A contract cleaning company runs its own machines in shops, stations and hospitals, and repairs them in its own workshops. It can no longer staff the night shift. It needs an autonomous floor scrubber: a machine that a cleaner pushes round a site once, and that afterwards washes hard floors and picks the dirty water up again by itself. Cleaners fill, drain and rinse it. Its fitters must reach the working units with ordinary hand tools, because every hour out of service is the company's own loss.

It works indoors on wet, smooth floors with alkaline detergent, at 5 to 40 °C, among people. It rides between storeys in standard lifts, and charges at points that the sites already have.

The maker cuts, bends, welds, machines, coats and assembles in house. It buys castings, forgings, extrusions, plastic and rubber mouldings of all usual kinds, springs, drives and electronics from regional suppliers.

| Need | Target or limit |
|---|---|
| Volume | 500 a year |
| Selling price | under 30,000 euros |
| Scrubbed width | at least 450 mm |
| Strip left unscrubbed along a wall, on one side | at most 30 mm |
| Usable clean water per filling | at least 45 l, with room for all of it when dirty |
| Water load for drive and strength | 70 kg |
| Work on one charge | 4 h |
| Travel speed | at least 1.0 m/s |
| Ramps, loaded, not scrubbing | 6 % |
| Lift | car 1,100 x 1,400 mm, door 900 mm |
| Height, to see over it | at most 1,350 mm |
| Dry mass | at most 280 kg |
| Charging points | 24 V, 40 A |
| Parts that wear on the floor | off the machine by hand |
| Safety | IEC 63327; stops on touch and by a red button |

# The design

**What the brief loads onto the machine**

I assume 254 kg dry. With 70 kg of water that is 324 kg, or 3,178 N. I estimate the loaded centre of mass 222 mm ahead of the drive axle. A caster whose wheels stand 725 mm ahead then carries 3,178 × 222/725 = 973 N, and each drive wheel 1,100 N. I double the wheel load for thresholds.

**1. Stack the water to fit the lift**

Two tanks one behind the other would add the 520 mm length of a tank to a machine of about 1,250 mm, and miss the 1,400 mm car. So the dirty-water tank stands on the clean one.

- The clean tank straddles the battery. Above its low-level switch it holds 506 × 442 × 176 mm plus two legs of 506 × 74 × 192 mm, about 54 l. A 10 mm tube joins the legs so that both drain.
- The recovery tank widens above its floor to the clean tank's plan, and takes about 58 l before its float stops the fan.
- Its 362 × 320 mm mouth lies under the hinged lid, so a cleaner can rinse it in place.

**2. One brush, set off to the right**

Two smaller brushes need two motors and two hubs to buy and repair. One 510 mm disc does the work. Its centre lies 65 mm right of the middle, so its bristles, which end at a radius of 253 mm, reach 318 mm. A guide roller at 343 mm keeps the deck off the wall and leaves 25 mm.

I estimate that 265 N of deck weight rests on the floor. With friction of 0.35 at a mean radius of 0.2 m, the brush needs 18.6 N m. The gear motor gives 22 N m at 210 rpm.

**3. Keep the brush level as it wears**

A single 200 mm arm would tilt by 7° over 25 mm of wear, which is 64 mm across the brush. Four 200 mm links keep the deck level. A 750 N self-locking actuator lifts it through 75 mm: 50 mm to the floor with a new brush, the rest for wear. Its lower pin runs on in a 37 mm slot, so weight sets the brush pressure and the actuator does not.

**4. A squeegee that gives way to walls**

To catch water in bends, the squeegee reaches well past the brush. Its right roller stands at 430 mm. Fixed to the frame, it would hold the brush 87 mm further from the wall. It therefore swings on a post, 30° each way against rubber stops, and a spring centres it. At 18° it follows the same wall as the deck roller.

If it snags, peak wheel torque pulls with 2 × 35/0.1 = 700 N. At the 20 mm post that gives 700 × 186.5/781 = 167 MPa, under the 225 MPa yield of S235 bar this thick. At 1.1 m/s the machine's 196 J would need 0.21 m of give to stay under it, so the squeegee must break away first. Its slots open to the rear, but the star knobs' grip must still be limited and tested.

**5. Motors inside the wheels**

The squeegee arm and a 38 mm suction hose share the 348 mm between the frame rails. Two geared motors, each 150 mm long, would leave 48 mm. Gearless hub motors leave all but 15 mm a side, which the axle's end and nut take.

- Ramp: 6 % slope and 2 % rolling drag make 254 N, or 12.7 N m a wheel. The motors are rated at 17 N m and peak at 35.
- Speed: 105 rpm on 200 mm tyres is 1.10 m/s.
- Holding: 9.5 N m a wheel on the ramp, against a 16 N m spring-applied brake.
- Axle, C45: 2,200 N × 68 mm is 150 N m. It is weakest inside the rail, where it is hollow and flattened to 17 mm: about 680 mm³, so up to 220 MPa. C45 yields above 300 MPa, but nut preload, notches and fatigue must still be worked out.
- Bearings: a 6005 in the drum and a 6004 in the cover, either side of the tyre's middle.

**6. A flat steel frame**

A 12 mm base plate carries two 8 mm rails, tied by cross members and gussets. The tyre's middle is 72 mm outside the rail's, so a threshold brings 158 N m. On the 135 mm of rail left beside the axle hole that is 110 of 235 MPa. Cut plate needs no tooling, which suits the price at 500 a year, and fitters can weld it.

**7. Lithium for the mass limit**

The charging points fix 24 V. The brush takes 18.6 N m × 22 rad/s = 409 W at its shaft, and the fan up to 450 W. Even without losses, travel and electronics, 4 h need 3,436 Wh; 120 Ah gives 2,880. Lead-acid at 35 Wh/kg would weigh 82 kg against 35, and take the machine to 301 kg. The pack lies low between the tank's legs. I estimate a sideways tipping angle of 18°.

**8. Seeing, touching and stopping**

Two lidars, cameras and twelve ultrasonic sensors look round the machine, and two cliff sensors look down under the nose. A contact strip in the rubber bumper and the red button lie in series with the contactor's coil. When the contactor opens, the drives lose power and the brakes close. The computer stays on.

**9. Skins without costly moulds**

Injection tools for a body and tanks of this size would load 500 machines a year too heavily. The price aim decides for rotational moulding in polyethylene, and for vacuum-formed ABS on the large covers. Only small shells with bosses or fine walls are injection moulded.

**Making**

- Frame, deck and lift: laser-cut S235, welded and powder coated.
- Squeegee beam, blade seats and straps: 304 stainless against detergent. The arm and carrier are coated S235. The blades are NBR, cut on a rule die.
- Wheel drums and covers, brush hub: gravity die-cast A356. The drum's pocket and most of the wheel cover stay as cast. Alkaline detergent attacks bare aluminium, so these parts still need a coating.
- Tyres, bumper and hatch: pressed rubber.
- Rollers: turned acetal. Pins: turned 303 stainless.
- Small cups, knuckles and lamp pockets: sintered PA12, with no tool.
- Bought: motors, actuators, brakes, battery, fan, pump, valves, caster, brush, sensors, electronics.

**Leads, water and air**

Looms drop through grommets in the base plate. Slack loops serve the deck and the squeegee actuator. Water runs from tank through ball valve, strainer, pump and solenoid valve to the brush. The suction hose passes under the base plate with room for the swing. The electronics share one box on the front tower.

**Assembly**

1. Weld and coat the frame; fit the wheels and caster.
2. Hang the squeegee mount; fit battery, pump, clean tank and strainer.
3. Pin the deck to its links and actuator; add the squeegee.
4. Fit the tower with electronics and fan, then the recovery tank and its ties.
5. Fit the side and rear bands, lower the body over both tanks, then add the head with the console, and the lid.
6. Finish with nose skirt, bumper and hood.

For service, the brush turns out of three keyholes, and two star knobs release the squeegee. The strainer bowl unscrews through a notch in the body. The hood comes off forward once its four screws are out and its leads are unplugged, and bares the electronics box.

**Check against the brief**

- Volume: processes chosen for 500 a year.
- Price: not costed; to be done before release. Cut plate, rotational moulds, formed covers and a single brush serve it.
- Width: met, 506 mm over the bristles against 450.
- Wall strip: met, 25 of 30 mm. With the squeegee swung in, its blade ends level with the bristles' edge, so a thin wet line can stay; if trials show one, the blade must grow.
- Water: met, about 54 l usable against 45, and 58 l of dirty room.
- Water load of 70 kg: open for the axle; met in the ramp and frame sums above, and in the caster, which is rated at 250 kg. One for 200 kg would have no reserve: a threshold doubles the 973 N to 1,946 N, or 198 kg. With 26 kg more at the battery's middle, 68 mm ahead of the axle, that becomes 1,994 N, or 203 kg.
- Four hours: missed. With brush and fan at these loads throughout, the sum gives under 3.4 h new, with nothing for ageing. The battery must grow to suit the measured draw, by at most the 26 kg that the mass limit leaves and the 9 l that the clean tank can spare; that probably takes denser cells.
- Speed: met, 1.10 m/s against 1.0.
- Ramp: met, 12.7 of 17 N m, or 13.7 if the larger battery brings the loaded machine to 350 kg.
- Lift: met. Width is 796 mm with the squeegee straight and under 830 mm swung; length is under 1,300 mm. The door has 900, the car 1,400.
- Height: met, 1,210 of 1,350 mm.
- Mass: open. I estimate 254 kg without the larger battery and the added safety parts, which must share the 26 kg left; to be weighed with them.
- Charging: met, 24 V and 40 A.
- Filling and rinsing: at the rear filler and under the lid. Draining: missed; the outlet leaves 12 mm, about 2 l, so the outlet must move down into a sump, let into the clean tank's top.
- 5 to 40 °C: not shown; heat in the motors, battery and closed electronics box must be worked out.
- Pushing round: 64 N on the level, brakes released; route learning to be tested.
- Wear parts: met for brush and squeegee; missed for the tyres, which are bonded to their drums, and for the caster, which is bolted on. Will the buyer accept that his workshop swaps the caster and the whole wheels, motors included, with tools? Changing a blade on the removed squeegee takes a hex key.
- Safety: stop on touch missed at the sides and rear; the rest to be tested. The touch strip guards only the nose, so more strips in its loop must cover the sides, and the rear out behind the squeegee, which would otherwise touch first. The guide roller has to run along walls and can carry none, so its push on a foot must be measured. From full speed, at 350 kg with water and the larger battery, the brakes alone need 1.1²/(2 × 0.91) = 0.66 m, and about 1.9 m down the ramp, so the sensors must slow the machine before it touches anything. That takes safety-rated scanners in place of the lidars, at a higher price and in a taller slot under the hood. The cliff sensors stand only 31 mm ahead of the caster's floor contact, too late at a stair: a safety-rated sensor must watch the floor beyond the stopping distance. These three changes and the larger battery are not yet in the model that follows, and all of them hold up its release.

Still open: with a blocked hose at 0.2 bar, the recovery tank's flat floor reaches about 0.36 × 0.02 × 386²/7² = 22 MPa, near the yield of polyethylene. The lid's 4 mm underside reaches 0.37 × 0.02 × 340²/4² = 53 MPa, far above it. Both need ribs or a vacuum relief valve, then a test. Hand tools reach the electronics behind the hood, but taking this tank or the battery out means lifting the body off first; the hours lost must be measured before release.

design.py (build123d, millimetres) builds the pieces and their assembly, and ends with product, the parts list, where each made piece names the folder of its shop programs. Part 1 of 5:

FILE: design.py
"""Autonomous floor scrubber with one disc brush. x forward, y to its left, z up; the origin is on the floor under the drive axle."""
import functools
import math

from build123d import *


ADD, CUT, KEEP = Mode.ADD, Mode.SUBTRACT, Mode.INTERSECT
X, Y, Z = Vector(1, 0, 0), Vector(0, 1, 0), Vector(0, 0, 1)
SIDES = (1, -1)  # left, right


def tan(angle):
    return math.tan(math.radians(angle))


def sin(angle):
    return math.sin(math.radians(angle))


def cos(angle):
    return math.cos(math.radians(angle))


def both(half):
    """The corners of an outline from those of one half, mirrored about its first axis."""
    return [*half, *((u, -v, *r) for u, v, *r in half[::-1] if v)]


def across(half):
    """The same, mirrored about its second axis."""
    return [*half, *((-u, v, *r) for u, v, *r in half[::-1] if u)]


def ring(r, count, start=0, at=(0, 0)):
    return [(at[0] + r * cos(start + 360 * k / count), at[1] + r * sin(start + 360 * k / count)) for k in range(count)]


def grid(us, vs):
    return [(u, v) for u in us for v in vs]


def shifted(points, by):
    return [(u + by[0], v + by[1], *r) for u, v, *r in points]


def seat(at, out=Z, x=None):
    """The place of a piece whose own z points along out."""
    return Plane(origin=at, z_dir=out, x_dir=x).location


def inset(corners, by):
    """An outline with each side moved inward; by is one distance, or one for each side."""
    n = len(corners)
    by = by if isinstance(by, (list, tuple)) else [by] * n
    p = [Vector(*c[:2]) for c in corners]
    hand = math.copysign(1, sum(p[k - 1].cross(p[k]).Z for k in range(n)))
    inward = [Z.cross(p[(k + 1) % n] - p[k]).normalized() * hand for k in range(n)]
    moved = []
    for k, corner in enumerate(corners):
        a, b, s, t = inward[k - 1], inward[k], by[k - 1], by[k]
        turn = a.cross(b).Z
        radius = [max(r - math.copysign(1, turn * hand) * (s + t) / 2, 0) for r in corner[2:] if r]
        moved.append((p[k].X + (s * b.Y - t * a.Y) / turn, p[k].Y + (t * a.X - s * b.X) / turn, *radius))
    return moved


def path(corners, plane=Plane.XY, close=False):
    """Lines through corners (u, v), rounded where a corner is (u, v, radius)."""
    n, edges, ends = len(corners), [], []
    p = [Vector(*c[:2]) for c in corners]
    for k, corner in enumerate(corners):
        if len(corner) < 3 or not corner[2]:
            ends.append((p[k], None, p[k]))
            continue
        a, b = (p[k - 1] - p[k]).normalized(), (p[(k + 1) % n] - p[k]).normalized()
        half = a.get_angle(b) / 2
        run = corner[2] / tan(half)
        ends.append((p[k] + a * run, p[k] + (a + b).normalized() * corner[2] * (1 / sin(half) - 1), p[k] + b * run))
    for k, (a, middle, b) in enumerate(ends):
        if middle:
            edges.append(Edge.make_three_point_arc(a, middle, b))
        if (close or k < n - 1) and (ends[(k + 1) % n][0] - b).length > 1e-6:
            edges.append(Edge.make_line(b, ends[(k + 1) % n][0]))
    return plane * Wire(edges)


def sketch(corners, plane=Plane.XY):
    return Face(path(corners, plane, close=True))


def box(u0, u1, v0, v1, r=0):
    return [(u0, v0, r), (u1, v0, r), (u1, v1, r), (u0, v1, r)]


def plan(corners, z0, z1, mode=ADD):
    """Extrudes an outline in x and y."""
    return extrude(sketch(corners, Plane.XY.offset(z0)), z1 - z0, dir=Z, mode=mode)


def side(corners, y0, y1, mode=ADD):
    """Extrudes an outline in x and z."""
    return extrude(sketch(corners, Plane.XZ.offset(-y0)), y1 - y0, dir=Y, mode=mode)


def front(corners, x0, x1, mode=ADD):
    """Extrudes an outline in y and z."""
    return extrude(sketch(corners, Plane.YZ.offset(x0)), x1 - x0, dir=X, mode=mode)


def drafted(foot, top, plane, height, mode=ADD):
    """A straight loft from one outline to another, height above it."""
    return loft([sketch(foot, plane), sketch(top, plane.offset(height))], ruled=True, mode=mode)


def faceted(foot, top, plane, height, mode=ADD):
    """The same with flat flanks, between two convex outlines whose sides are parallel."""
    a, b = ([plane.from_local_coords((u, v, h)) for u, v, *_ in corners] for corners, h in ((foot, 0), (top, height)))
    flanks = [(a[k - 1], a[k], b[k], b[k - 1]) for k in range(len(a))]
    return add(Solid(Shell([Face(Wire.make_polygon(corners)) for corners in (a, b, *flanks)])).fix(), mode=mode)


def turned(corners, mode=ADD, at=(0, 0, 0)):
    """Revolves an outline in radius and z."""
    return revolve(sketch(corners, Plane.XZ).moved(Pos(at)), Axis(at, Z), mode=mode)


def rods(d, points, way, length, mode=ADD):
    return add([Solid.make_cylinder(d / 2, length, Plane(p, z_dir=way)) for p in points], mode=mode)


def holes(d, points, way, depth):
    return rods(d, points, way, depth, CUT)


def level(points, z):
    return [(x, y, z) for x, y in points]


def creases(solid, least=3):
    """The edges at which the solid's faces meet at an angle."""
    normals = {}
    for face in solid.faces():
        for edge in face.edges():
            normals.setdefault(edge, []).append(face.normal_at(edge @ 0.5))
    return [edge for edge, pair in normals.items() if len(pair) == 2 and pair[0].get_angle(pair[1]) > least]


def grown(solid, by):
    """The solid with every face moved outward, and its outside edges rounded by as much."""
    return solid.solid().offset_3d([], by, kind=Kind.ARC if by > 0 else Kind.INTERSECTION)


def soft(solid, r, under=0, least=0):
    """The solid with its outside edges rounded to r; with under, the face that lies so far under its skin, rounded to least or more."""
    inner = max(r - under, least)
    return grown(grown(solid, -under - inner), inner)

# ---------------------------------------------------------------- the skin: sizes
PLATE_Z, PLATE_T = 290, 12  # top of the base plate
COVER_T, TANK_T, GAP = 4, 7, 0.2  # formed ABS, rotationally moulded polyethylene, bond line
BODY_Z, BODY_FRONT = PLATE_Z + COVER_T, 542
SIDE_Y, SIDE_LEAN = 286, 1.6  # half width of the upper body at its foot, and how its sides lean in
SEAM_AT, SEAM_SLOPE, SEAM_GAP = (110, 1115), 5.6, 3  # underside of the lid
SEAM_KNEE, NOSE_SLOPE = 462, 31
VALLEY_Y, VALLEY_KNEE, VALLEY_REAR = 255, (316, 634), -140
VALLEY_SLOPES = (11.5, 68)
RECESS = [(420, 1200), (420, 885, 20), (452, 858, 20), (452, 538, 25), (515, 538, 25), (515, 1200)]  # for the drain hose
RECESS_Y = -213
FILLER_AT, FILLER_WAY = Vector(-225, 0, 773), Vector(-cos(45), 0, sin(45))
LEVEL_AT = (-163, -238)
NOSE_X, NOSE_CROWN = 829, 2200  # the front is part of a drum of this radius
HOOD_X, HOOD_Z, FRAME_Y = 546, 339, 222
BROW = [(440, 1168), (737, 986, 120), (790, 245)]  # the edge between the front and the corner facets
SKIRT_Z, LEDGE_Z, BUMPER_Z = 90, 308, 68
BAND_Z = 222
HEAD_TOP, HEAD_FOOT = 1181, 828
CONSOLE_SLOPE, CONSOLE_AT = 56, (-209, 0, 1126)
CONSOLE = Plane(CONSOLE_AT, x_dir=-Y, z_dir=(-sin(CONSOLE_SLOPE), 0, cos(CONSOLE_SLOPE)))
BEZEL_H, TRAY_H = 18, 34
TRAY_BACK = CONSOLE.offset(-BEZEL_H - TRAY_H)
BEACON_AT, POD_AT, CLIP_AT = (-45, 243), (-12, 955), (448, 950)
POD_LEAD = (POD_AT[0] - 17, -300, POD_AT[1] + 9)
LID_HINGE, BARREL_R, BARREL_Y = (-92, 1192), 17, 115


def side_y(z):
    return SIDE_Y - (z - BODY_Z) * tan(SIDE_LEAN)


def seam_z(x):
    return SEAM_AT[1] - (x - SEAM_AT[0]) * tan(SEAM_SLOPE)


def seam(drop=0):
    """The line on which the lid lies, from the rear to the nose."""
    return [(-260, seam_z(-260) - drop), (SEAM_KNEE, seam_z(SEAM_KNEE) - drop, 60), (620, seam_z(SEAM_KNEE) - (620 - SEAM_KNEE) * tan(NOSE_SLOPE - 6) - drop)]


def valley_z(x):
    return VALLEY_KNEE[1] + (VALLEY_KNEE[0] - x) * tan(VALLEY_SLOPES[0])


def valley_x(z):
    return VALLEY_KNEE[0] + (VALLEY_KNEE[1] - z) / tan(VALLEY_SLOPES[1])


def leaning(corners, z0, z1, lean, mode=ADD):
    """Extrudes a plan upward with draft."""
    return extrude(sketch(corners, Plane.XY.offset(z0)), z1 - z0, dir=Z, taper=lean, mode=mode)


def waist_groove(w):
    """The V that parts the upper body from the lower; it climbs each side and runs round the back."""
    slope = VALLEY_SLOPES[0]
    shelf = Plane((VALLEY_KNEE[0], 0, VALLEY_KNEE[1]), x_dir=(cos(slope), 0, -sin(slope)), z_dir=(sin(slope), 0, cos(slope)))
    back, start = (VALLEY_REAR - VALLEY_KNEE[0]) / cos(slope), -200
    legs = [path([(valley_x(230), 230), (*VALLEY_KNEE, 150), (VALLEY_KNEE[0] + start * cos(slope), VALLEY_KNEE[1] - start * sin(slope))], Plane.XZ.offset(-s * VALLEY_Y)) for s in SIDES]
    bow = path([(start, VALLEY_Y), (back + 14, VALLEY_Y, 60), (back - 4, 0, 1200), (back + 14, -VALLEY_Y, 60), (start, -VALLEY_Y)], shelf)
    line = Wire([*legs[0].edges(), *bow.edges(), *legs[1].edges()])
    foot = Vector(valley_x(230), VALLEY_Y, 230)
    section = Plane(foot, x_dir=Y, z_dir=(cos(VALLEY_SLOPES[1]), 0, -sin(VALLEY_SLOPES[1])))
    up = math.copysign(1, section.y_dir.Z)
    vee = inset([(0, 0, 12), (55, 115 * up), (120, 120 * up), (120, -110 * up), (56, -100 * up)], -w)
    return Solid.sweep(sketch(vee, section), line)


def fender_groove(w, s):
    """The shallow groove round the panel over each wheel."""
    face, depth = Plane((0, s * (297 - w), 0), x_dir=X, z_dir=-Y), 15
    rim, floor = ([(-132, 200), (-132, 548, 45), (140, 512, 100), (288, 200)], [(-111, 200), (-111, 466, 55), (148, 424, 85), (252, 200)])
    crown, foot = ([(-86, 190), (-86, 435, 36), (126, 401, 66), (220, 190)], [(-107, 190), (-107, 461, 51), (145, 420, 81), (252, 190)])
    with BuildPart() as groove:
        drafted(*(inset(outline, [-0.31 * w, -0.1 * w, -0.22 * w, 0]) for outline in (rim, floor)), face, s * depth)
        drafted(*(inset(outline, [0.31 * w, 0.29 * w, 0.26 * w, 0]) for outline in (crown, foot)), face, s * (depth + 0.5), CUT)
    return groove.part


# ---------------------------------------------------------------- body
BODY_MOUTH = box(-45, 410, -205, 205, 35)  # the recovery tank's rim lies in it
BODY_FLOOR = both([(560, 200), (505, 200, 10), (505, 236, 10), (-136, 236, 30), (-136, 58, 10), (-190, 58, 10)])
BODY_DOOR, BODY_WINDOW = box(-200, 200, 250, 1020, 30), box(-16, 16, 980, 1052, 12)
NOTCH = [(403, 303, 7), (386, 352, 8), (480, 352, 8), (497, 303, 7)]  # for the water filter
PLUG_D = 20  # of the threaded plugs that are spin welded into polyethylene
BODY_SCREWS = [*grid((136,), (266, -266)), *grid((522,), (258, -258)), *grid((-160,), (130, -130))]
HEAD_SCREW_SIDE, HEAD_SCREW_REAR = (58, 1069), (104, 870)
DRAIN_AT, DRAIN_EXIT = (482, -242), Vector(482, RECESS_Y, 580)
LEVEL_Z = (322, 784)


def rising(corners, top, lean):
    """A drafted block with the given plan at the body's floor; it starts lower, and is cut off at the floor last."""
    return leaning(inset(corners, -40 * tan(lean)), BODY_Z - 40, top, lean, Mode.PRIVATE)


@functools.cache
def body_block():
    with BuildPart() as upper:
        add(rising(both([(700, SIDE_Y), (-168, SIDE_Y, 109), (-191, 0, 1300)]), 1200, SIDE_LEAN))
        side([(-260, 200), *seam(SEAM_GAP), (620, 200)], -400, 400, KEEP)
        split(bisect_by=Plane.YZ.offset(BODY_FRONT), keep=Keep.BOTTOM)
    return upper.part


def rim(solid, tool, z0, z1):
    """The creases that a feature has left on the solid, between two heights."""
    return [edge for edge in creases(solid) if z0 < edge.center().Z < z1 and tool.shell().distance_to(edge @ 0.5) < 0.05]


def body_form(w=0):
    """The one-piece body, or the face that lies w under its skin."""
    with BuildPart() as lower:
        add(rising(both([(520, 296), (-168, 296, 45), (-214, 0, 900)]), 800, 1.2))
        side([(-300, 200), (-300, valley_z(-300)), (*VALLEY_KNEE, 150), (valley_x(200), 200)], -400, 400, KEEP)
    with BuildPart() as spout:
        side([(-100, 552), (-192, 552), (-279, 719), (-176, 822), (-100, 822)], -120, 120)
        plan(both([(-90, 104), (-290, 60)]), 500, 900, KEEP)
    with BuildPart() as recess:
        side(RECESS, -330, RECESS_Y)
    with BuildPart() as channel:
        plan(box(-260, -146, -330, -222), 200, 740)
    spout, recess, channel = soft(spout.part, 12, w), soft(recess.part, 9, -w), soft(channel.part, 9, -w)
    with BuildPart() as body:
        add(soft(body_block(), 10, w, 4.8))
        split(bisect_by=TRAY_BACK.offset(-COVER_T - 6 - w), keep=Keep.BOTTOM)
        fillet(creases(body.part), 4)
        add(soft(lower.part, 8, w, 4.8))
        add(waist_groove(w), mode=CUT)
        add(spout)
        above, below = body.part.split(Plane.XY.offset(655), Keep.BOTH)
        add(below.fillet(10 if w else 3.8, rim(below, spout, 540, 650)) + above.fillet(10 if w else 3.8, rim(above, spout, 668, 825)), mode=Mode.REPLACE)
        bead = sketch(inset([(-188, 372, 12), (-232, 447), (-232, 297)], -w), Plane.XZ)
        bow = Axis((900, 0, 0), Z)
        revolve(bead.rotate(bow, -18), bow, 31, mode=CUT)
        add([fender_groove(w, s) for s in SIDES], mode=CUT)
        add(recess, mode=CUT)
        fillet(rim(body.part, recess, 520, 1200), 4 if w else 9)
        add(channel, mode=CUT)
        split(bisect_by=Plane.XY.offset(BODY_Z + w), keep=Keep.TOP)
        fillet(body.faces().sort_by(Axis.Z)[0].edges(), 4)
        if w:
            fillet(rim(body.part, channel, BODY_Z + 16, 740), 3)
    return body.part


def hit(solid, start, way):
    """Where a line from start first meets the solid, and the normal there."""
    return min(solid.find_intersection_points(Axis(start, way)), key=lambda found: (found[0] - Vector(start)).length)


def head_screws():
    """The four places on the body's skin, with their normals: two at the sides, two at the rear."""
    (x, z), (y, rear_z) = HEAD_SCREW_SIDE, HEAD_SCREW_REAR
    return [*(hit(body_block(), (x, s * 400, z), -s * Y) for s in SIDES), *(hit(body_block(), (-400, s * y, rear_z), X) for s in SIDES)]


def make_body():
    with BuildPart() as body:
        add(body_form())
        add(body_form(TANK_T), mode=CUT)
        plan(BODY_MOUTH, 1050, 1200, CUT)
        plan(BODY_FLOOR, BODY_Z - 1, BODY_Z + 16, CUT)
        front(BODY_DOOR, BODY_FRONT - 12, BODY_FRONT + 1, CUT)
        side(NOTCH, -330, -240, CUT)
        holes(PLUG_D, level(BODY_SCREWS, BODY_Z), Z, TANK_T)
        holes(66, [FILLER_AT + FILLER_WAY * 5], -FILLER_WAY, 15)
        holes(36, [DRAIN_EXIT], Y, TANK_T)
        holes(16, [(-147, LEVEL_AT[1], LEVEL_Z[0])], X, TANK_T + 2)
        holes(16, [(-165, LEVEL_AT[1], LEVEL_Z[1])], X, 50)
        front(BODY_WINDOW, -190, -150, CUT)
        holes(12, level([BEACON_AT], HEAD_TOP), -Z, 65)
        holes(24, [POD_LEAD], Y, 600)
        holes(2.8, [(CLIP_AT[0], RECESS_Y, CLIP_AT[1])], Y, TANK_T)
        for at, out in head_screws():
            holes(6, [at], -out, 20)
    return body.part


# ---------------------------------------------------------------- lid
SEAM_PLANE = Plane((SEAM_AT[0], 0, SEAM_AT[1]), x_dir=(cos(SEAM_SLOPE), 0, -sin(SEAM_SLOPE)), z_dir=(sin(SEAM_SLOPE), 0, cos(SEAM_SLOPE)))
STRAP_Y, STRAP_ENDS, WEBBING = -40, (40, 264), (20, 1.5)  # the strap that stops the open lid, along the seam
STRAP_HEAD = SEAM_PLANE.location * Pos(STRAP_ENDS[0], STRAP_Y)
LID_T, LID_SHOULDER, LID_HEEL = 4, (107, 218), (-77, 164)
HINGE_PIN_D, LID_REACH, LID_UNDERCUT = 8, 640.5, 10  # the nose swings clear of the hood


def lid_block():
    line = path(seam(), Plane.XZ)
    with BuildPart() as lid:
        add(Solid.sweep(sketch(across([(263, 0), (263, 16), (222, 58), (0, 71, 3000)]), Plane(line @ 0, x_dir=Y, z_dir=line % 0)), line))
        plan(both([(600, 300), (LID_SHOULDER[0], 300), LID_SHOULDER, LID_HEEL]), 900, 1300, KEEP)
        split(bisect_by=Plane((LID_HINGE[0], 0, LID_HINGE[1]), z_dir=(cos(LID_UNDERCUT), 0, -sin(LID_UNDERCUT))).offset(LID_REACH), keep=Keep.BOTTOM)
    return lid.part


def lid_form(w=0):
    x, z = LID_HINGE
    with BuildPart() as barrel:
        with BuildSketch(Plane.XZ.offset(-BARREL_Y)):
            with BuildLine():
                CenterArc((x, z), BARREL_R, 50, 200)
                Polyline((x + BARREL_R * cos(250), z + BARREL_R * sin(250)), (x + 50, z - 36.5), (x + 50, z - 22.5), (x + BARREL_R * cos(50), z + BARREL_R * sin(50)))
            make_face()
        extrude(amount=2 * BARREL_Y)
    with BuildPart() as lid:
        add(soft(lid_block(), 6, w))
        add(soft(barrel.part, 6, w))
        if w:
            fillet(creases(lid.part), 3)
    return lid.part


def make_lid():
    with BuildPart() as lid:
        add(lid_form())
        add(lid_form(LID_T), mode=CUT)
        holes(HINGE_PIN_D + 0.3, [(LID_HINGE[0], -150, LID_HINGE[1])], Y, 300)
        holes(PLUG_D, [STRAP_HEAD.position], SEAM_PLANE.z_dir, LID_T + 1)
    return lid.part


# ---------------------------------------------------------------- hood and mask
WINDOW_PLANE = Plane((0, 0, 0), x_dir=Y, z_dir=(cos(20), 0, sin(20)))  # the window for the mask is routed square to it
HOOD_WINDOW = across([(201, 837, 5), (201, 240, 150), (166, 124, 40)])
HOOD_DRAFT, MASK_T, MASK_TILT = 1.5, 3, 35
MASK_PULL = Plane((0, 0, 0), x_dir=Y, z_dir=(cos(MASK_TILT), 0, sin(MASK_TILT)))
MASK_TRIM, MASK_DEPTH = box(-213, 213, -118, 583), 870
HATCH_AT, HATCH_SIZE = (634, 629), (108, 102)
SPINE = [(556, 1123), (754, 1001, 70), (756, 880)]
SPINE_RAMP = [(620, 1129), (530, 1070), (530, 800), (900, 800), (900, 1129)]
STEM_X, WING = 774, ((771, 60), (746, 195))
UPPER_EYE, LENS_AT, LOWER_EYE, LOWER_DIP = Vector(736, 0, 996), Vector(749, 0, 936), Vector(778.5, 0, 840), math.degrees(math.atan2(19, 40))
EYE_SLOT = (84, 19)
SLOPE = math.degrees(math.atan2(SPINE[0][1] - SPINE[1][1], SPINE[1][0] - SPINE[0][0]))
CREST = Plane((676, 0, SPINE[0][1] - (676 - SPINE[0][0]) * tan(SLOPE)), x_dir=(cos(SLOPE), 0, -sin(SLOPE)), z_dir=(sin(SLOPE), 0, cos(SLOPE)))
STRIP_Z, WING_STRIP = (541, 783), (146, 864)


def brow_drum(corners):
    """Turns a profile of the front, as it lies at the edge of the mask, into the crowned front."""
    crown, axis = 9, Axis((NOSE_X - NOSE_CROWN, 0, 0), Z)
    return Solid.revolve(sketch([(x + crown, *rest) for x, *rest in corners], Plane.XZ).rotate(axis, -10), 20, axis)


def along(line, section):
    """Sweeps a section (y, height over the line) down the front."""
    wire = path(line, Plane.XZ)
    return Solid.sweep(sketch(section, Plane(wire @ 0, x_dir=Y, z_dir=wire % 0)), wire)


def hood_side(s):
    return Plane((HOOD_X, s * side_y(HOOD_Z), HOOD_Z), x_dir=(1, -s * tan(HOOD_DRAFT), 0), z_dir=(tan(HOOD_DRAFT), s, tan(SIDE_LEAN)))


@functools.cache
def hood_form(w=0, edge=14):
    with BuildPart() as hood:
        add(brow_drum(inset([(480, 280), (480, 1143), BROW[1], (771, 512, 110), (817, 440, 25), (821, 280)], w)))
        for s in SIDES:
            split(bisect_by=hood_side(s).offset(-w), keep=Keep.BOTTOM)
            corner = inset([(FRAME_Y - 90, 81), (FRAME_Y + 90, -81), (FRAME_Y + 90, 81)], -w)
            add(along(BROW, [(s * y, h) for y, h in corner]), mode=CUT)
        plan(box(HOOD_X - 20, 900, -400, 400), HOOD_Z - 25, 1200, KEEP)
        fillet([e for e in creases(hood.part) if e.center().X > HOOD_X - 19 and e.center().Z > HOOD_Z - 24], edge - w)
    return hood.part


def hatch_seat():
    at, out = hit(hood_form(), (HATCH_AT[0], -400, HATCH_AT[1]), Y)
    return Plane(at, x_dir=hood_side(-1).x_dir, z_dir=out)


def make_hood():
    with BuildPart() as hood:
        add(hood_form())
        add(hood_form(COVER_T), mode=CUT)
        plan(box(HOOD_X, 900, -400, 400), HOOD_Z, 1200, KEEP)
        extrude(sketch(HOOD_WINDOW, WINDOW_PLANE.offset(850)), 250, dir=WINDOW_PLANE.z_dir, mode=CUT)
        holes(60, [hatch_seat().origin], -hatch_seat().z_dir, 6)
    return hood.part


def undersides(at, rise):
    # Trims a relief from below on both sides, with the slope that lets it leave the tool
    for s in SIDES:
        normal = Vector(0, s * rise[0], rise[1]).cross(Vector(cos(MASK_TILT + 4), 0, sin(MASK_TILT + 4))) * s
        split(bisect_by=Plane((at[0], s * at[1], at[2]), z_dir=normal), keep=Keep.BOTTOM)


def mask_form(w=0):
    """The mask lies in the hood's window: a T of light strips, and a spine with the cameras."""
    with BuildPart() as plateau:
        add(brow_drum(inset([(440, 885), BROW[0], BROW[1], (744.4, 885)], 1.5)))
        side(SPINE_RAMP, -110, 110, KEEP)
    with BuildPart() as spine:
        add(along(SPINE, across([(78, 0), (118, -36)])))
        side(SPINE_RAMP, -200, 200, KEEP)
    with BuildPart() as bar:
        side([(720, 922), (772, 884), (772, 812), (720, 762)], -230, 230)
        plan(both([WING[0], WING[1], (715, WING[1][1] + 3)]), 700, 950, KEEP)
        front(across([(200, 740), (200, 930)]), 700, 800, KEEP)
        undersides((750, 130, 795), (140, 54))
    with BuildPart() as stem:
        outline = across([(52, 830), (44, 640), (32, 515), (18, 501)])
        faceted(inset(outline, -34), outline, Plane.YZ.offset(STEM_X - 40), 40)
    with BuildPart() as beak:
        side([(740, 915), (764, 897), (788, 860), (769, 820), (740, 795)], -120, 120)
        plan(both([(790, 50), (738, 104)]), 700, 950, KEEP)
        front(across([(104, 780), (104, 930)]), 700, 800, KEEP)
        undersides((775, 68, 834), (64, 100))
    with BuildPart() as scoop:
        floor = across([(46, 600), (40, 512), (21, 492)])
        faceted(floor, inset(floor, [-39, -63, -72, -63, -39, -90]), Plane.YZ.offset(STEM_X - 2), 60)
    with BuildPart() as eye:
        floor = box(-48, 48, 984, 1030)
        faceted(floor, inset(floor, [-22, -30, -20, -30]), Plane.YZ.offset(UPPER_EYE.X), 26)
    with BuildPart() as panel:
        floor = box(-62, 62, 922, 946)
        faceted(floor, inset(floor, -18), Plane.YZ.offset(LENS_AT.X), 12)
    with BuildPart() as mask:
        add(hood_form(COVER_T + GAP + w, 19))
        add([soft(relief.part, 6, w) for relief in (plateau, bar)])
        if not w:
            feet = [(edge, edge.center()) for edge in creases(mask.part)]
            fillet([edge for edge, at in feet if at.X > HOOD_X and at.Z > STRIP_Z[1] and (abs(at.Y) > 125 or not 870 < at.Z < 915)], 2.5)
        add(soft(scoop.part, 5, -w), mode=CUT)
        add([soft(relief.part, 6, w) for relief in (spine, stem, beak)])
        for pocket, heights in ((soft(eye.part, 5, -w), (960, 1040)), (soft(panel.part, 3, -w), (905, 960))):
            add(pocket, mode=CUT)
            fillet(rim(mask.part, pocket, *heights), 6 - w)
    return mask.part


def strip_seats():
    """The upright light strip and the two level ones."""
    wings = [hit(mask_skin(), (900, s * WING_STRIP[0], WING_STRIP[1]), -X) for s in SIDES]
    return [seat((STEM_X, 0, sum(STRIP_Z) / 2), X, Z), *(seat(at, out, Z.cross(out)) for at, out in wings)]


mask_skin = functools.cache(mask_form)


def eye_slot(at):
    return box(-EYE_SLOT[0] / 2, EYE_SLOT[0] / 2, at.Z - EYE_SLOT[1] / 2, at.Z + EYE_SLOT[1] / 2, 7)


def make_mask():
    with BuildPart() as mask:
        add(mask_skin())
        add(mask_form(MASK_T), mode=CUT)
        with BuildPart(mode=KEEP):
            extrude(sketch(MASK_TRIM, MASK_PULL.offset(MASK_DEPTH)), 400)
        for eye in (UPPER_EYE, LOWER_EYE):
            front(eye_slot(eye), eye.X - 14, 800, CUT)
        holes(14, [LENS_AT + X], -X, 6)
        holes(20, [CREST.origin], -CREST.z_dir, 5)
        for place in strip_seats():
            holes(5, [place.position], -Plane(place).z_dir, 5)
    return mask.part


# ---------------------------------------------------------------- nose skirt and sensor bands
SKIRT = both([(500, 292, 16), (752, 285, 30), (828, 186, 25), (840, 0, 1700)])
SKIRT_DRAFT, SKIRT_REAR = 1.5, 545
PLATEAU = both([(518, 268, 12), (655, 268, 12), (672, 198, 20), (758, 198, 20), (796, 150, 12)])  # the back wall of the lidar slot
SKIRT_WINDOW = box(520, 650, -215, 215, 12)
ARCH = [(520, 70), (520, 229), (594, 229, 45), (642, 70)]
LIDAR_AT, LIDAR_D = [(712, s * 238) for s in SIDES], 60
HOOD_SCREWS = [*grid((600,), (240, -240)), *grid((755,), (120, -120))]
SONAR_Z, LAMP_Z, SHANK_D = 253, 182, 20
LAMP_WINDOW = box(-40, 40, -24, 24, 6)
BAND = both([(590, 287), (500, 287, 20), (452, 260, 20), (378, 297, 30), (252, 297, 20), (224, 286, 20), (198, 297, 20), (-165, 297, 40), (-212, 0, 900)])
BAND_SPLIT, BAND_FLANGE = -124, 240
BAND_BAY = box(-142, 0, -BAND_FLANGE, BAND_FLANGE, 12)
BAND_EDGE = [(-150, 80), (-150, BAND_Z), (12, BAND_Z - 4, 60), (76, 194, 70), (100, 160, 4), (146, 160, 4), (232, 227, 60), (570, 229), (570, 80)]


def crowned(corners, z0, z1, lean, r, w):
    """A drafted block with a rounded top edge, or the face that lies w under its skin."""
    with BuildPart() as block:
        leaning(inset(corners, w), z0, z1 - w, lean)
        fillet(block.edges().group_by(Axis.Z)[-1], r - w)
    return block.part


@functools.cache
def skirt_form(w=0):
    with BuildPart() as skirt:
        add(crowned(inset(SKIRT, -20 * tan(SKIRT_DRAFT)), SKIRT_Z - 20, LEDGE_Z, SKIRT_DRAFT, 7, w))
        add(crowned(PLATEAU, LEDGE_Z - 10, HOOD_Z, 3, 7, w))
        fillet([e for e in creases(skirt.part) if e.center().Z > SKIRT_Z], 3 + w)
    return skirt.part


def level_seat(solid, start, way):
    at, out = hit(solid, start, way)
    return Plane(at, x_dir=Z.cross(out), z_dir=out)


def skirt_sonars():
    nose = skirt_form()
    return [level_seat(nose, *ray) for s in SIDES for ray in (((900, s * 92, SONAR_Z), -X), ((900, s * 252, SONAR_Z), -X), ((642, s * 400, SONAR_Z), -s * Y))]


def lamp_seats():
    return [level_seat(skirt_form(), (900, s * 233, LAMP_Z), -X) for s in SIDES]


def make_skirt():
    with BuildPart() as skirt:
        add(skirt_form())
        add(skirt_form(COVER_T), mode=CUT)
        plan(box(SKIRT_REAR, 900, -400, 400), SKIRT_Z, 400, KEEP)
        plan(SKIRT_WINDOW, HOOD_Z - 8, 400, CUT)
        side(ARCH, -400, 400, CUT)
        holes(LIDAR_D + 4, level(LIDAR_AT, LEDGE_Z - 6), Z, 7)
        holes(6.6, level(HOOD_SCREWS, HOOD_Z - 6), Z, 7)
        for place in skirt_sonars():
            holes(SHANK_D, [place.origin + place.z_dir], -place.z_dir, 7)
        for place in lamp_seats():
            extrude(sketch(LAMP_WINDOW, place.offset(-8)), 12, dir=place.z_dir, mode=CUT)
    return skirt.part


@functools.cache
def band_form(w=0):
    return crowned(inset(BAND, -160 * tan(1)), BODY_Z - 160, BODY_Z, 1, 5, w)


def band_seats(s):
    """Two sonars and a lamp on each side."""
    return [level_seat(band_form(), (x, s * 400, SONAR_Z), -s * Y) for x in (306, 21, -60)]


def rear_sonars():
    return [level_seat(band_form(), (-400, s * 183, SONAR_Z), X) for s in SIDES]


def make_side_band(s):
    with BuildPart() as band:
        add(band_form())
        add(band_form(COVER_T), mode=CUT)
        plan(box(BAND_SPLIT + 1, BODY_FRONT, s * BAND_FLANGE, s * 400), 150, 400, KEEP)
        side(BAND_EDGE, -400, 400, CUT)
        holes(9, level(BODY_SCREWS, PLATE_Z - 1), Z, 6)
        for place in band_seats(s):
            holes(SHANK_D, [place.origin + place.z_dir], -place.z_dir, 7)
    return band.part


def make_left_band():
    return make_side_band(1)


def make_right_band():
    return make_side_band(-1)


def make_rear_band():
    with BuildPart() as band:
        add(band_form())
        add(band_form(COVER_T), mode=CUT)
        plan(box(-400, BAND_SPLIT - 1, -400, 400), BAND_Z, 400, KEEP)
        plan(BAND_BAY, 0, 400, CUT)
        holes(9, level(BODY_SCREWS, PLATE_Z - 1), Z, 6)
        for place in rear_sonars():
            holes(SHANK_D, [place.origin + place.z_dir], -place.z_dir, 7)
    return band.part


# ---------------------------------------------------------------- head and console
HEAD_FRONT, HEAD_DRAFT, HEAD_TILT = 104, 1, 1.2  # its sides have draft, and its tool is tilted so that the flat top has too
HEAD_TRIM = Plane((HEAD_FRONT - 6, 0, HEAD_FOOT - 5), x_dir=Y, z_dir=(cos(HEAD_TILT), 0, -sin(HEAD_TILT)))
HEAD_EDGE = [(HEAD_FRONT + 12, 800), (HEAD_FRONT + 12, 1032), (-74, 832, 40), (-120, HEAD_FOOT - 2), (-120, 800)]
HEAD_MOUTH = both([(130, 228), (LID_HEEL[0] - 2, LID_HEEL[1] + 3, 4), (LID_HEEL[0] - 2, BARREL_Y + 2, 4), (-113, BARREL_Y + 2, 4)])
NECK = [(-182, 909), (-238, 985)]
CUP_D, CUP_FLOOR, CUP_DEPTHS = 18, 3, (7.8, 10.4)
TRAY_SCREWS = grid((-140, 140), (-80, 20))
KNUCKLE_W, KNUCKLE_FEET = 40, grid((-8.5,), (-11, 11))
KNUCKLE_AT = [(LID_HINGE[0], s * (BARREL_Y + 2 + KNUCKLE_W / 2)) for s in SIDES]
KNUCKLE_SCREWS = [p for at in KNUCKLE_AT for p in shifted(KNUCKLE_FEET, at)]


def head_side(s):
    return Plane((-112, s * (side_y(HEAD_FOOT) + 4.5), HEAD_FOOT), x_dir=(1, s * tan(HEAD_DRAFT), 0), z_dir=(-tan(HEAD_DRAFT), s, tan(SIDE_LEAN)))


def head_chamfer(s):
    return Plane((-112, s * 268, 1132), x_dir=(1, s * tan(HEAD_DRAFT), 0), z_dir=(-tan(HEAD_DRAFT), s, 40 / 49))


def head_corner(s):
    return Plane((-118, s * 274, HEAD_FOOT), z_dir=(-cos(43), s * sin(43), tan(2.3)))


@functools.cache
def head_blocks():
    with BuildPart() as cap:
        plan(both([(130, 300), (-160.5, 300), (-185, 0, 1100)]), HEAD_FOOT - 50, HEAD_TOP)
        for plane in (Plane((-185, 0, HEAD_FOOT - 20), z_dir=(-tan(4), 0, -1)), TRAY_BACK, *(face(s) for s in SIDES for face in (head_side, head_chamfer, head_corner))):
            split(bisect_by=plane, keep=Keep.BOTTOM)
    with BuildPart() as neck:
        side([(-150, 866), NECK[1], (-238, 1100), (-150, 1100)], -220, 220)
        plan(both([(-140, 198), (-240, 176)]), 800, 1200, KEEP)
        split(bisect_by=TRAY_BACK, keep=Keep.BOTTOM)
    return cap.part, neck.part


@functools.cache
def head_form(w=0):
    with BuildPart() as head:
        add([soft(block, 8, w) for block in head_blocks()])
    return head.part


def rear_eye():
    at, out = hit(head_blocks()[1], (-400, 0, 957), X)
    return Plane(at, x_dir=-Y, z_dir=out)


def pod_seat(s):
    """On the head's side, under the middle of the pod's face."""
    return level_seat(head_blocks()[0], (POD_AT[0], s * 400, POD_AT[1]), -s * Y)


CAMERA_HOLE = box(-47, 47, -14, 14, 4)
BEACON_LEAD_D = 16  # drilled square to the chamfer, under the beacon's shelf


def make_head():
    with BuildPart() as head:
        add(head_form())
        add(head_form(COVER_T), mode=CUT)
        extrude(sketch(box(-400, 400, 0, 500), HEAD_TRIM), 500, dir=-HEAD_TRIM.z_dir, mode=KEEP)
        side(HEAD_EDGE, -400, 400, CUT)
        plan(HEAD_MOUTH, 1160, 1200, CUT)
        extrude(sketch(CAMERA_HOLE, rear_eye().offset(-6)), 8, dir=rear_eye().z_dir, mode=CUT)
        for at, out in head_screws():
            holes(CUP_D, [at], out, 14)
        holes(20, [TRAY_BACK.from_local_coords((0, -50, 1))], -TRAY_BACK.z_dir, 6)
        holes(4.5, [TRAY_BACK.from_local_coords((u, v, 1)) for u, v in TRAY_SCREWS], -TRAY_BACK.z_dir, 6)
        holes(4.5, level(KNUCKLE_SCREWS, HEAD_TOP + 1), -Z, 6)
        at, out = hit(head_blocks()[0], (*BEACON_AT, HEAD_TOP + 1), -Z)
        holes(BEACON_LEAD_D, [at + out], -out, COVER_T + 2)
        holes(24, [POD_LEAD], Y, 600)
    return head.part


CONSOLE_W, CONSOLE_V, MOULD_T = 243, (-118, 92), 3
SCREEN, SCREEN_T = (256, 144), 14
INPUTS, INPUTS_AT = (70, 40, 8), (0, 10)  # the input module on the back of the screen
BEZEL_BOSSES = grid((-222, 222), (-92, 20))
STOP_AT, START_AT, KEY_AT = (-160, -56), (160, -56), (-160, 44)
THUMB_AT, THUMB_HOLE = [(s * 208, 62) for s in SIDES], (44, 34)
GRIP_AT = [(s * 216, -48) for s in SIDES]
CONSOLE_RIM = box(-CONSOLE_W, CONSOLE_W, *CONSOLE_V, 22)


def cone(r, points, z0, z1, slope, mode=ADD):
    """Bosses and core pins with draft: radius r at z0."""
    way = Z if z1 > z0 else -Z
    return add([Solid.make_cone(r, r + abs(z1 - z0) * tan(slope), abs(z1 - z0), Plane((*p, z0), z_dir=way)) for p in points], mode=mode)


def bezel_form(w=0):
    with BuildPart() as bezel:
        drafted(inset(CONSOLE_RIM, w), inset(CONSOLE_RIM, w + 3), Plane.XY, BEZEL_H - w)
        fillet(bezel.edges().group_by(Axis.Z)[-1], 9 - w)
        for u0, u1 in ((-205, -22), (22, 205)):  # the two halves of the hand rail
            drafted(inset(box(u0, u1, -110, -86, 6), w), inset(box(u0, u1, -110, -86, 6), w + 2), Plane.XY.offset(BEZEL_H - 4 - w), 8)
    return bezel.part


def make_bezel():
    top = BEZEL_H - MOULD_T
    with BuildPart() as bezel:
        add(bezel_form())
        add(bezel_form(MOULD_T), mode=CUT)
        cone(3.4, BEZEL_BOSSES, 0, top + 0.1, 0.6)
        cone(1.45, BEZEL_BOSSES, 0, top, -0.55, CUT)
        plan(box(-SCREEN[0] / 2, SCREEN[0] / 2, -SCREEN[1] / 2, SCREEN[1] / 2, 3), top - 1, 30, CUT)
        holes(22.3, level((STOP_AT, START_AT, KEY_AT), top - 1), Z, 6)
        for u, v in THUMB_AT:
            plan(box(u - THUMB_HOLE[0] / 2, u + THUMB_HOLE[0] / 2, v - THUMB_HOLE[1] / 2, v + THUMB_HOLE[1] / 2, 3), top - 1, 30, CUT)
    return bezel.part


def tray_form(w=0):
    """Lies on its rim; the console's v runs along -y here."""
    rim = [(u, -v, r) for u, v, r in CONSOLE_RIM]
    with BuildPart() as tray:
        drafted(inset(rim, w), inset(rim, w + 4), Plane.XY, TRAY_H - w)
        fillet(tray.edges().group_by(Axis.Z)[-1], 9 - w)
        wells = [(u, -v) for u, v in BEZEL_BOSSES]
        if w:
            cone(4.5 + w, wells, 0, TRAY_H, 1.5, CUT)
        else:
            cone(4.5, wells, MOULD_T, TRAY_H + 1, 1.5, CUT)
    return tray.part


def make_tray():
    floor, bosses = TRAY_H - MOULD_T, [(u, -v) for u, v in TRAY_SCREWS]
    with BuildPart() as tray:
        add(tray_form())
        add(tray_form(MOULD_T), mode=CUT)
        cone(3.6, bosses, floor - 8, floor + 0.1, 1)
        cone(1.5, bosses, floor - 8, TRAY_H, -0.5, CUT)
        holes(4, [(u, -v, 0) for u, v in BEZEL_BOSSES], Z, MOULD_T)
        holes(20, [(0, 50, floor - 1)], Z, 5)
        holes(5, [(u, -v, floor - 1) for u, v in GRIP_AT], Z, 5)
    return tray.part


# ---------------------------------------------------------------- pods, beacon shelf and small covers
POD_BASE = [(104, 72), (4, 102), (-82, 0), (-82, -74), (-44, -104)]  # forward and up from the middle of its face
POD_H, POD_AXIS, POD_TILT = 31, 48, (8, 30)
CAMERA_PLATE, CAMERA_SLOT, CAMERA_SCREW, GRILLE, THIN_T = box(-75, 75, -26, 26, 7), (66, 16), 40, box(-26, 26, -60, 60, 16), 2


def pod_face(s):
    """In the pod's own frame, whose x points forward on the right side and backward on the left."""
    axis, down = Vector(-s * cos(POD_AXIS), sin(POD_AXIS), 0), Vector(-s * sin(POD_AXIS), -cos(POD_AXIS), 0)
    return Plane((0, 0, POD_H), x_dir=axis - Z * tan(POD_TILT[0]), z_dir=Z + axis * tan(POD_TILT[0]) + down * tan(POD_TILT[1]))


def pod_form(s, w=0):
    base = [(-s * u, v) for u, v in POD_BASE]
    with BuildPart() as block:
        faceted(inset(base, [-9, -7, -2, -4, -2]), inset(base, [27, 21, 6, 12, 6]), Plane.XY.offset(-20), 80)
        split(bisect_by=pod_face(s), keep=Keep.BOTTOM)
    with BuildPart() as pod:
        add(soft(block.part, 6, w))
        split(bisect_by=Plane.XY, keep=Keep.TOP)
    return pod.part


def make_pod(s):
    with BuildPart() as pod:
        add(pod_form(s))
        add(pod_form(s, MOULD_T), mode=CUT)
        window = [pod_face(s).from_local_coords((u, v, 0)) for u, v, _ in box(-50, 50, -21, 21)]
        outline = [(p.X, p.Y, 4) for p in window]
        drafted(inset(outline, -0.8), outline, Plane.XY, 60, CUT)
    return pod.part


def make_left_pod():
    return make_pod(1)


def make_right_pod():
    return make_pod(-1)


def make_camera_plate():
    with BuildPart() as plate:
        plan(CAMERA_PLATE, 0, THIN_T)
        with BuildSketch():
            SlotOverall(*CAMERA_SLOT)
        extrude(amount=THIN_T, mode=CUT)
        holes(3.4, level(CAMERA_FEET, 0), Z, THIN_T)
    return plate.part


def top_pod_form(w=0):
    with BuildPart() as block:
        side([(-111, -20), (-86, 54), (-42, 76), (-24, -20)], -70, 70)
        front(across([(54, -20), (16, 80)]), -200, 0, KEEP)
        for s in SIDES:
            split(bisect_by=Plane((-104, s * 28, 0), z_dir=(-0.6, s, 0.45)), keep=Keep.BOTTOM)
            split(bisect_by=Plane((-28, s * 28, 0), z_dir=(1, s, 0.42)), keep=Keep.BOTTOM)
    with BuildPart() as pod:
        add(soft(block.part, 3.5, w))
        split(bisect_by=Plane.XY, keep=Keep.TOP)
    return pod.part


def make_top_pod():
    with BuildPart() as pod:
        add(top_pod_form())
        add(top_pod_form(2.5), mode=CUT)
    return pod.part


SHELF_PULL = 13  # its mould opens outward, and so many degrees upward


def shelf_form(w=0):
    with BuildPart() as block:
        plan([(75, 200), (75, 222), (-8, 290), (-82, 290), (-96, 200)], 1090, 1200)
        front([(190, 1080), (190, HEAD_TOP + 0.6), (292, HEAD_TOP - 1.2), (292, 1142), (255, 1124)], -200, 200, KEEP)
    with BuildPart() as shelf:
        add(soft(block.part, 4, w))
        split(bisect_by=head_chamfer(1).offset(GAP), keep=Keep.TOP)
    return shelf.part


def shelf_shell():
    return shelf_form() - shelf_form(2.5)


def make_shelf():
    with BuildPart() as shelf:
        add(shelf_shell())
        holes(12, level([BEACON_AT], HEAD_TOP - 5), Z, 6)
    return shelf.part


LID_OPEN, HINGE_PIN_L = 120, 2 * (KNUCKLE_AT[0][1] + KNUCKLE_W / 2 + 3.5)
HINGE_GROOVE_D, HINGE_GROOVES = 7, ((2.2, 3.2), (HINGE_PIN_L - 3.2, HINGE_PIN_L - 2.2))  # for DIN 6799 clips of size 7


def make_knuckle():
    """The hinge axis is y."""
    foot = HEAD_TOP - LID_HINGE[1]
    with BuildPart() as knuckle:
        side([(-17, foot), (12, foot), (13, 12, 12), (-14, 12, 10)], -KNUCKLE_W / 2, KNUCKLE_W / 2)
        holes(HINGE_PIN_D + 0.2, [(0, -KNUCKLE_W / 2, 0)], Y, KNUCKLE_W)
        holes(2.9, level(KNUCKLE_FEET, foot), Z, 15)
    return knuckle.part


def make_hinge_pin():
    with BuildPart() as pin:
        length, r = HINGE_PIN_L, HINGE_PIN_D / 2
        turned([(0, 0), (r - 0.6, 0), (r, 0.6), (r, length - 0.6), (r - 0.6, length), (0, length)])
        for groove in HINGE_GROOVES:
            turned(box(HINGE_GROOVE_D / 2, r, *groove), CUT)
    return pin.part


def cup(depth):
    """Sinks a screw head into the head's wall, and stands on the body."""
    with BuildPart() as sleeve:
        turned([(2.75, 0), (CUP_D / 2 - 0.15, 0), (CUP_D / 2 - 0.15, depth), (13, depth), (13, depth + 0.6), (12.2, depth + 1.4), (8, depth + 1.4), (6.5, CUP_FLOOR), (2.75, CUP_FLOOR)])
    return sleeve.part


def make_side_cup():
    return cup(CUP_DEPTHS[0])


def make_rear_cup():
    return cup(CUP_DEPTHS[1])


def make_lamp_pocket():
    """Turns a front lamp toward the way ahead; z is out of the skirt, and +x is the deep end."""
    with BuildPart() as pocket:
        plan(inset(LAMP_WINDOW, 0.2), -COVER_T - GAP, 0)
        plan(inset(LAMP_WINDOW, -4), -COVER_T - GAP - 2, -COVER_T - GAP)
        side([(-40, -5), (-40, -7), (38, -17), (38, -5)], -23, 23)
        with BuildPart(mode=CUT):
            side([(-37, 0.1), (30, -12), (36, 0.1)], -30, 30)
            front(across([(21.5, 0.2), (17, -13)]), -50, 50, KEEP)
        holes(SHANK_D, [LAMP_FLOOR.origin + LAMP_FLOOR.z_dir], -LAMP_FLOOR.z_dir, 10)
    return pocket.part


LAMP_FLOOR = Plane((3, 0, 0.1 - 40 * 12.1 / 67), x_dir=(67, 0, -12.1), z_dir=(12.1, 0, 67))


def make_grille():
    with BuildPart() as grille:
        plan(GRILLE, 0, THIN_T)
    return grille.part


def hatch_form():
    with BuildPart() as hatch:
        plan(box(-HATCH_SIZE[0] / 2, HATCH_SIZE[0] / 2, -HATCH_SIZE[1] / 2, HATCH_SIZE[1] / 2, 16), 0, 4)
        fillet(hatch.edges().group_by(Axis.Z)[-1], 2)
    return hatch.part


def make_hatch():
    """Its collar plugs the mouth of the charging socket."""
    with BuildPart() as hatch:
        add(hatch_form())
        turned([(22, 0), (22.3, -8), (25, -8), (26.3, -6), (26.3, 0)])
    return hatch.part


def make_hood_floor():
    # Roofs the lidar slot and takes the hood's screws; the fan's air leaves through its window
    inner = hood_form(COVER_T + GAP)
    with BuildPart() as floor:
        extrude(section(inner, Plane.XY.offset(HOOD_Z + HOOD_FLOOR_T), mode=Mode.PRIVATE), HOOD_FLOOR_T, dir=-Z)
        plan(box(400, HOOD_X, -400, 400), 0, 400, CUT)
        plan(SKIRT_WINDOW, 0, 400, CUT)
        holes(7, level(HOOD_SCREWS, HOOD_Z), Z, HOOD_FLOOR_T)
    return floor.part


HOOD_FLOOR_T = 8
BUMPER = both([(635, 322), (774, 318, 45), (864, 190, 40), (877, 0, 1500)])
BUMPER_W, CARRIER_T = 45, 5  # the caster's wheels swing clear of its inner wall
BUMPER_SKIN, BUMPER_WALL, CONTACT_STRIP = 3, 7, (14, 12)
BUMPER_FOOT, BUMPER_TOP, BUMPER_GIVE = BUMPER_Z - CARRIER_T, SKIRT_Z - 0.5, BUMPER_SKIN + CONTACT_STRIP[0]  # the rib and the carrier's edge lie behind the strip
BUMPER_POSTS = [*grid((664,), (250, -250)), *grid((795,), (128, -128))]
BUMPER_POST, HOOD_SPACER = (20, PLATE_Z - PLATE_T - BUMPER_Z, 8, 18), (16, HOOD_Z - COVER_T - PLATE_Z, 6.6)
CLIFF_AT, STRIP_LEAD = grid((756,), (180, -180)), (700, 320 - BUMPER_GIVE, BUMPER_Z + 4)


def bumper_line(by, rear):
    """The bumper's outline, moved inward; its rear ends move by rear."""
    return inset(BUMPER, [*[by] * (len(BUMPER) - 1), rear])


def horseshoe(outer, inner, rear):
    """The strip that lies between two distances inside the bumper's outline, open at the rear."""
    return [*bumper_line(outer, rear), *bumper_line(inner, rear)[::-1]]


def bumper_form():
    with BuildPart() as bumper:
        plan(horseshoe(0, BUMPER_W, 0), BUMPER_FOOT, BUMPER_TOP)
        fillet(bumper.edges().group_by(Axis.Z)[-1], 7)
    return bumper.part


def make_bumper():
    """A rubber channel: its thin skin hangs free and presses the contact strip against a rib that stands on the carrier."""
    with BuildPart() as pocket:
        plan(horseshoe(BUMPER_SKIN, BUMPER_GIVE, BUMPER_SKIN), BUMPER_Z, BUMPER_TOP - BUMPER_SKIN)
        fillet(pocket.edges().group_by(Axis.Z)[-1], 4)
    with BuildPart() as bumper:
        add(bumper_form())
        plan(bumper_line(BUMPER_SKIN, BUMPER_SKIN), BUMPER_FOOT, BUMPER_Z, CUT)
        add(pocket.part, mode=CUT)
        plan(horseshoe(BUMPER_GIVE + BUMPER_WALL, BUMPER_W - BUMPER_WALL, BUMPER_WALL), BUMPER_Z, SKIRT_Z - 8, CUT)
        side(shifted(across([(6, 0), (5, 9)]), (STRIP_LEAD[0], BUMPER_Z)), 260, STRIP_LEAD[1] + 2, CUT)
    return bumper.part


def make_contact_strip():
    with BuildPart() as strip:
        plan(horseshoe(BUMPER_SKIN, BUMPER_GIVE, 9), BUMPER_Z, BUMPER_Z + CONTACT_STRIP[1])
    return strip.part

def make_bumper_carrier():
    with BuildPart() as carrier:
        inner = both([(639, 232), (700, 232, 10), (735, 160, 15), (778, 150, 10), (778, 108, 10), (826, 104, 10), (836, 0, 300)])
        plan([*bumper_line(BUMPER_GIVE, BUMPER_SKIN + 1), *inner[::-1]], BUMPER_FOOT, BUMPER_Z)
        holes(9, level(BUMPER_POSTS, BUMPER_FOOT), Z, CARRIER_T)
        holes(18, level(CLIFF_AT, BUMPER_FOOT), Z, CARRIER_T)
    return carrier.part


def spacer(d, length, bore=0, tapped=0):
    """A round bar with broken edges; solid, bored through, or tapped at both ends."""
    with BuildPart() as bar:
        turned([(0, 0), (d / 2 - 0.5, 0), (d / 2, 0.5), (d / 2, length - 0.5), (d / 2 - 0.5, length), (0, length)])
        if bore:
            holes(bore, [(0, 0, 0)], Z, tapped or length)
        if tapped:
            holes(bore, [(0, 0, length)], -Z, tapped)
    return bar.part


def make_bumper_post():
    return spacer(*BUMPER_POST)


def make_hood_spacer():
    return spacer(*HOOD_SPACER)


def make_hose_clip():
    """Holds the drain hose in its recess; z is out of the wall."""
    out = RECESS_Y - DRAIN_AT[1]
    with BuildPart() as clip:
        side([(-55, 0, 3), (27, 0, 3), (27, out + 12, 2), (12, out + 12), (12, out), (-12, out), (-12, out + 12), (-55, out + 12, 2)], -11, 11)
        holes(32.4, [(0, -11, out)], Y, 22)
        side(box(-47, -22, 4, out + 8, 2), -11, 11, CUT)
        holes(4.5, [(CLIP_AT[0] - DRAIN_AT[0], 0, 0)], Z, 4)
        holes(8.5, [(CLIP_AT[0] - DRAIN_AT[0], 0, out + 8)], Z, 4)
    return clip.part


# ---------------------------------------------------------------- drive wheels: gearless hub motors; z runs outward from the drum's inner face
WHEEL_D, WHEEL_Y, TYRE_W = 200, 222, 56
DRUM_D, DRUM_W, DRUM_BORE = 176, 52, 152
COVER_SCREWS = ring(82, 8, 90)
COVER_FACE, COVER_DISC, COVER_HUB = 58, 62, 68
RAIL_Y, STEEL_T = 182, 8  # outer face of the rails; plate for the weldments
RAIL_AT = RAIL_Y - WHEEL_Y
BRAKE_SCREWS, BRAKE_PINS, DOWEL_SEAT = ring(50, 3, 90), ring(42, 2), 4.98
AXLE_FLATS, AXLE_END, AXLE_BORE = 17, RAIL_AT - 23, 8.5
RING_SEAT, DRUM_THREAD = (30, 10), 10  # for the encoder ring
STATOR_KEY, KEY_FLOOR, KEY_Z = (6, 6, 18), 9.5, 30
LEAD_HOLE, LEAD_Z, LEAD_WAY = (8, 34), 8, Vector(-sin(35), 0, cos(35))  # the leads turn out of the bore toward the winding

# The drum's outline, from its boss round the rim to its hub; the pocket stays as cast
DRUM_OUTSIDE = [(29.5, -8), (30, -7.5), (30, 0), (DRUM_D / 2 - 1, 0), (DRUM_D / 2, 1), (DRUM_D / 2, DRUM_W)]
MAGNET_SEAT = [(DRUM_BORE / 2 + 0.5, DRUM_W), (DRUM_BORE / 2, DRUM_W - 0.5), (DRUM_BORE / 2, 13)]
DRUM_POCKET = [(73, 13), (72.5, 6, 2), (33.5, 6, 2), (33, RING_SEAT[1])]
DRUM_SEATS = [(24, 14), (23.49, 13.5), (23.49, 2), (20, 2), (20, -7.5), (20.5, -8)]
DRUM = [*DRUM_OUTSIDE, *MAGNET_SEAT, *DRUM_POCKET, RING_SEAT, (RING_SEAT[0], 14), *DRUM_SEATS]
# The cover's outline: its bearing seat, pilot and joint face are turned, and the rest stays as cast
COVER_SEAT = [(21.5, 44), (20.99, 44.5), (20.99, 55.3), (17, 55.3)]
COVER_WEB = [(28, 44), (28.5, DRUM_W, 2), (69.5, DRUM_W, 2), (70, 49)]
COVER_PILOT = [(DRUM_BORE / 2 - 0.53, 49), (DRUM_BORE / 2 - 0.03, 49.5), (DRUM_BORE / 2 - 0.03, DRUM_W), (DRUM_D / 2 - 0.4, DRUM_W)]
COVER_OUTSIDE = [(DRUM_D / 2 - 0.6, COVER_FACE, 0.8), (74, COVER_FACE), (68, COVER_DISC), (31, COVER_DISC), (22, COVER_HUB), (0, COVER_HUB), (0, 62), (16, 62, 3)]
WHEEL_COVER = [*COVER_SEAT[::-1], *COVER_WEB, *COVER_PILOT, *COVER_OUTSIDE]
AXLE = [(AXLE_BORE / 2, AXLE_END), (7, AXLE_END), (8, AXLE_END + 1), (8, RAIL_AT - 10.5), (6.8, RAIL_AT - 10.5), (6.8, RAIL_AT - 7.5), (9.95, RAIL_AT - 7.5), (9.95, RAIL_AT), (12, RAIL_AT), (12.5, RAIL_AT + 1), (12.5, 14),
        (15.5, 14), (15.5, 17), (13, 17), (13, 42.5), (12.5, 43), (10, 43), (10, 54.5), (9.5, 55), (0, 55), (0, 16), (AXLE_BORE / 2, 16)]


def make_tyre():
    with BuildPart() as tyre:
        turned([(DRUM_D / 2 + 0.02, 0), (WHEEL_D / 2, 0, 7), (WHEEL_D / 2, TYRE_W, 7), (DRUM_D / 2 + 0.02, TYRE_W)])
    return tyre.part


def make_drum():
    with BuildPart() as drum:
        turned(DRUM)
        holes(4, level(COVER_SCREWS, DRUM_W), -Z, DRUM_THREAD)
        holes(DOWEL_SEAT, level(BRAKE_PINS, 0), Z, 6)
    return drum.part


def slotted(outline):
    """A wheel cover with the eight grooves in its face."""
    with BuildPart() as cover:
        turned(outline)
        with BuildSketch(Plane.XY.offset(COVER_DISC)):
            with PolarLocations(50, 8):
                SlotCenterToCenter(30, 2)
        extrude(amount=-0.8, mode=CUT)
    return cover.part
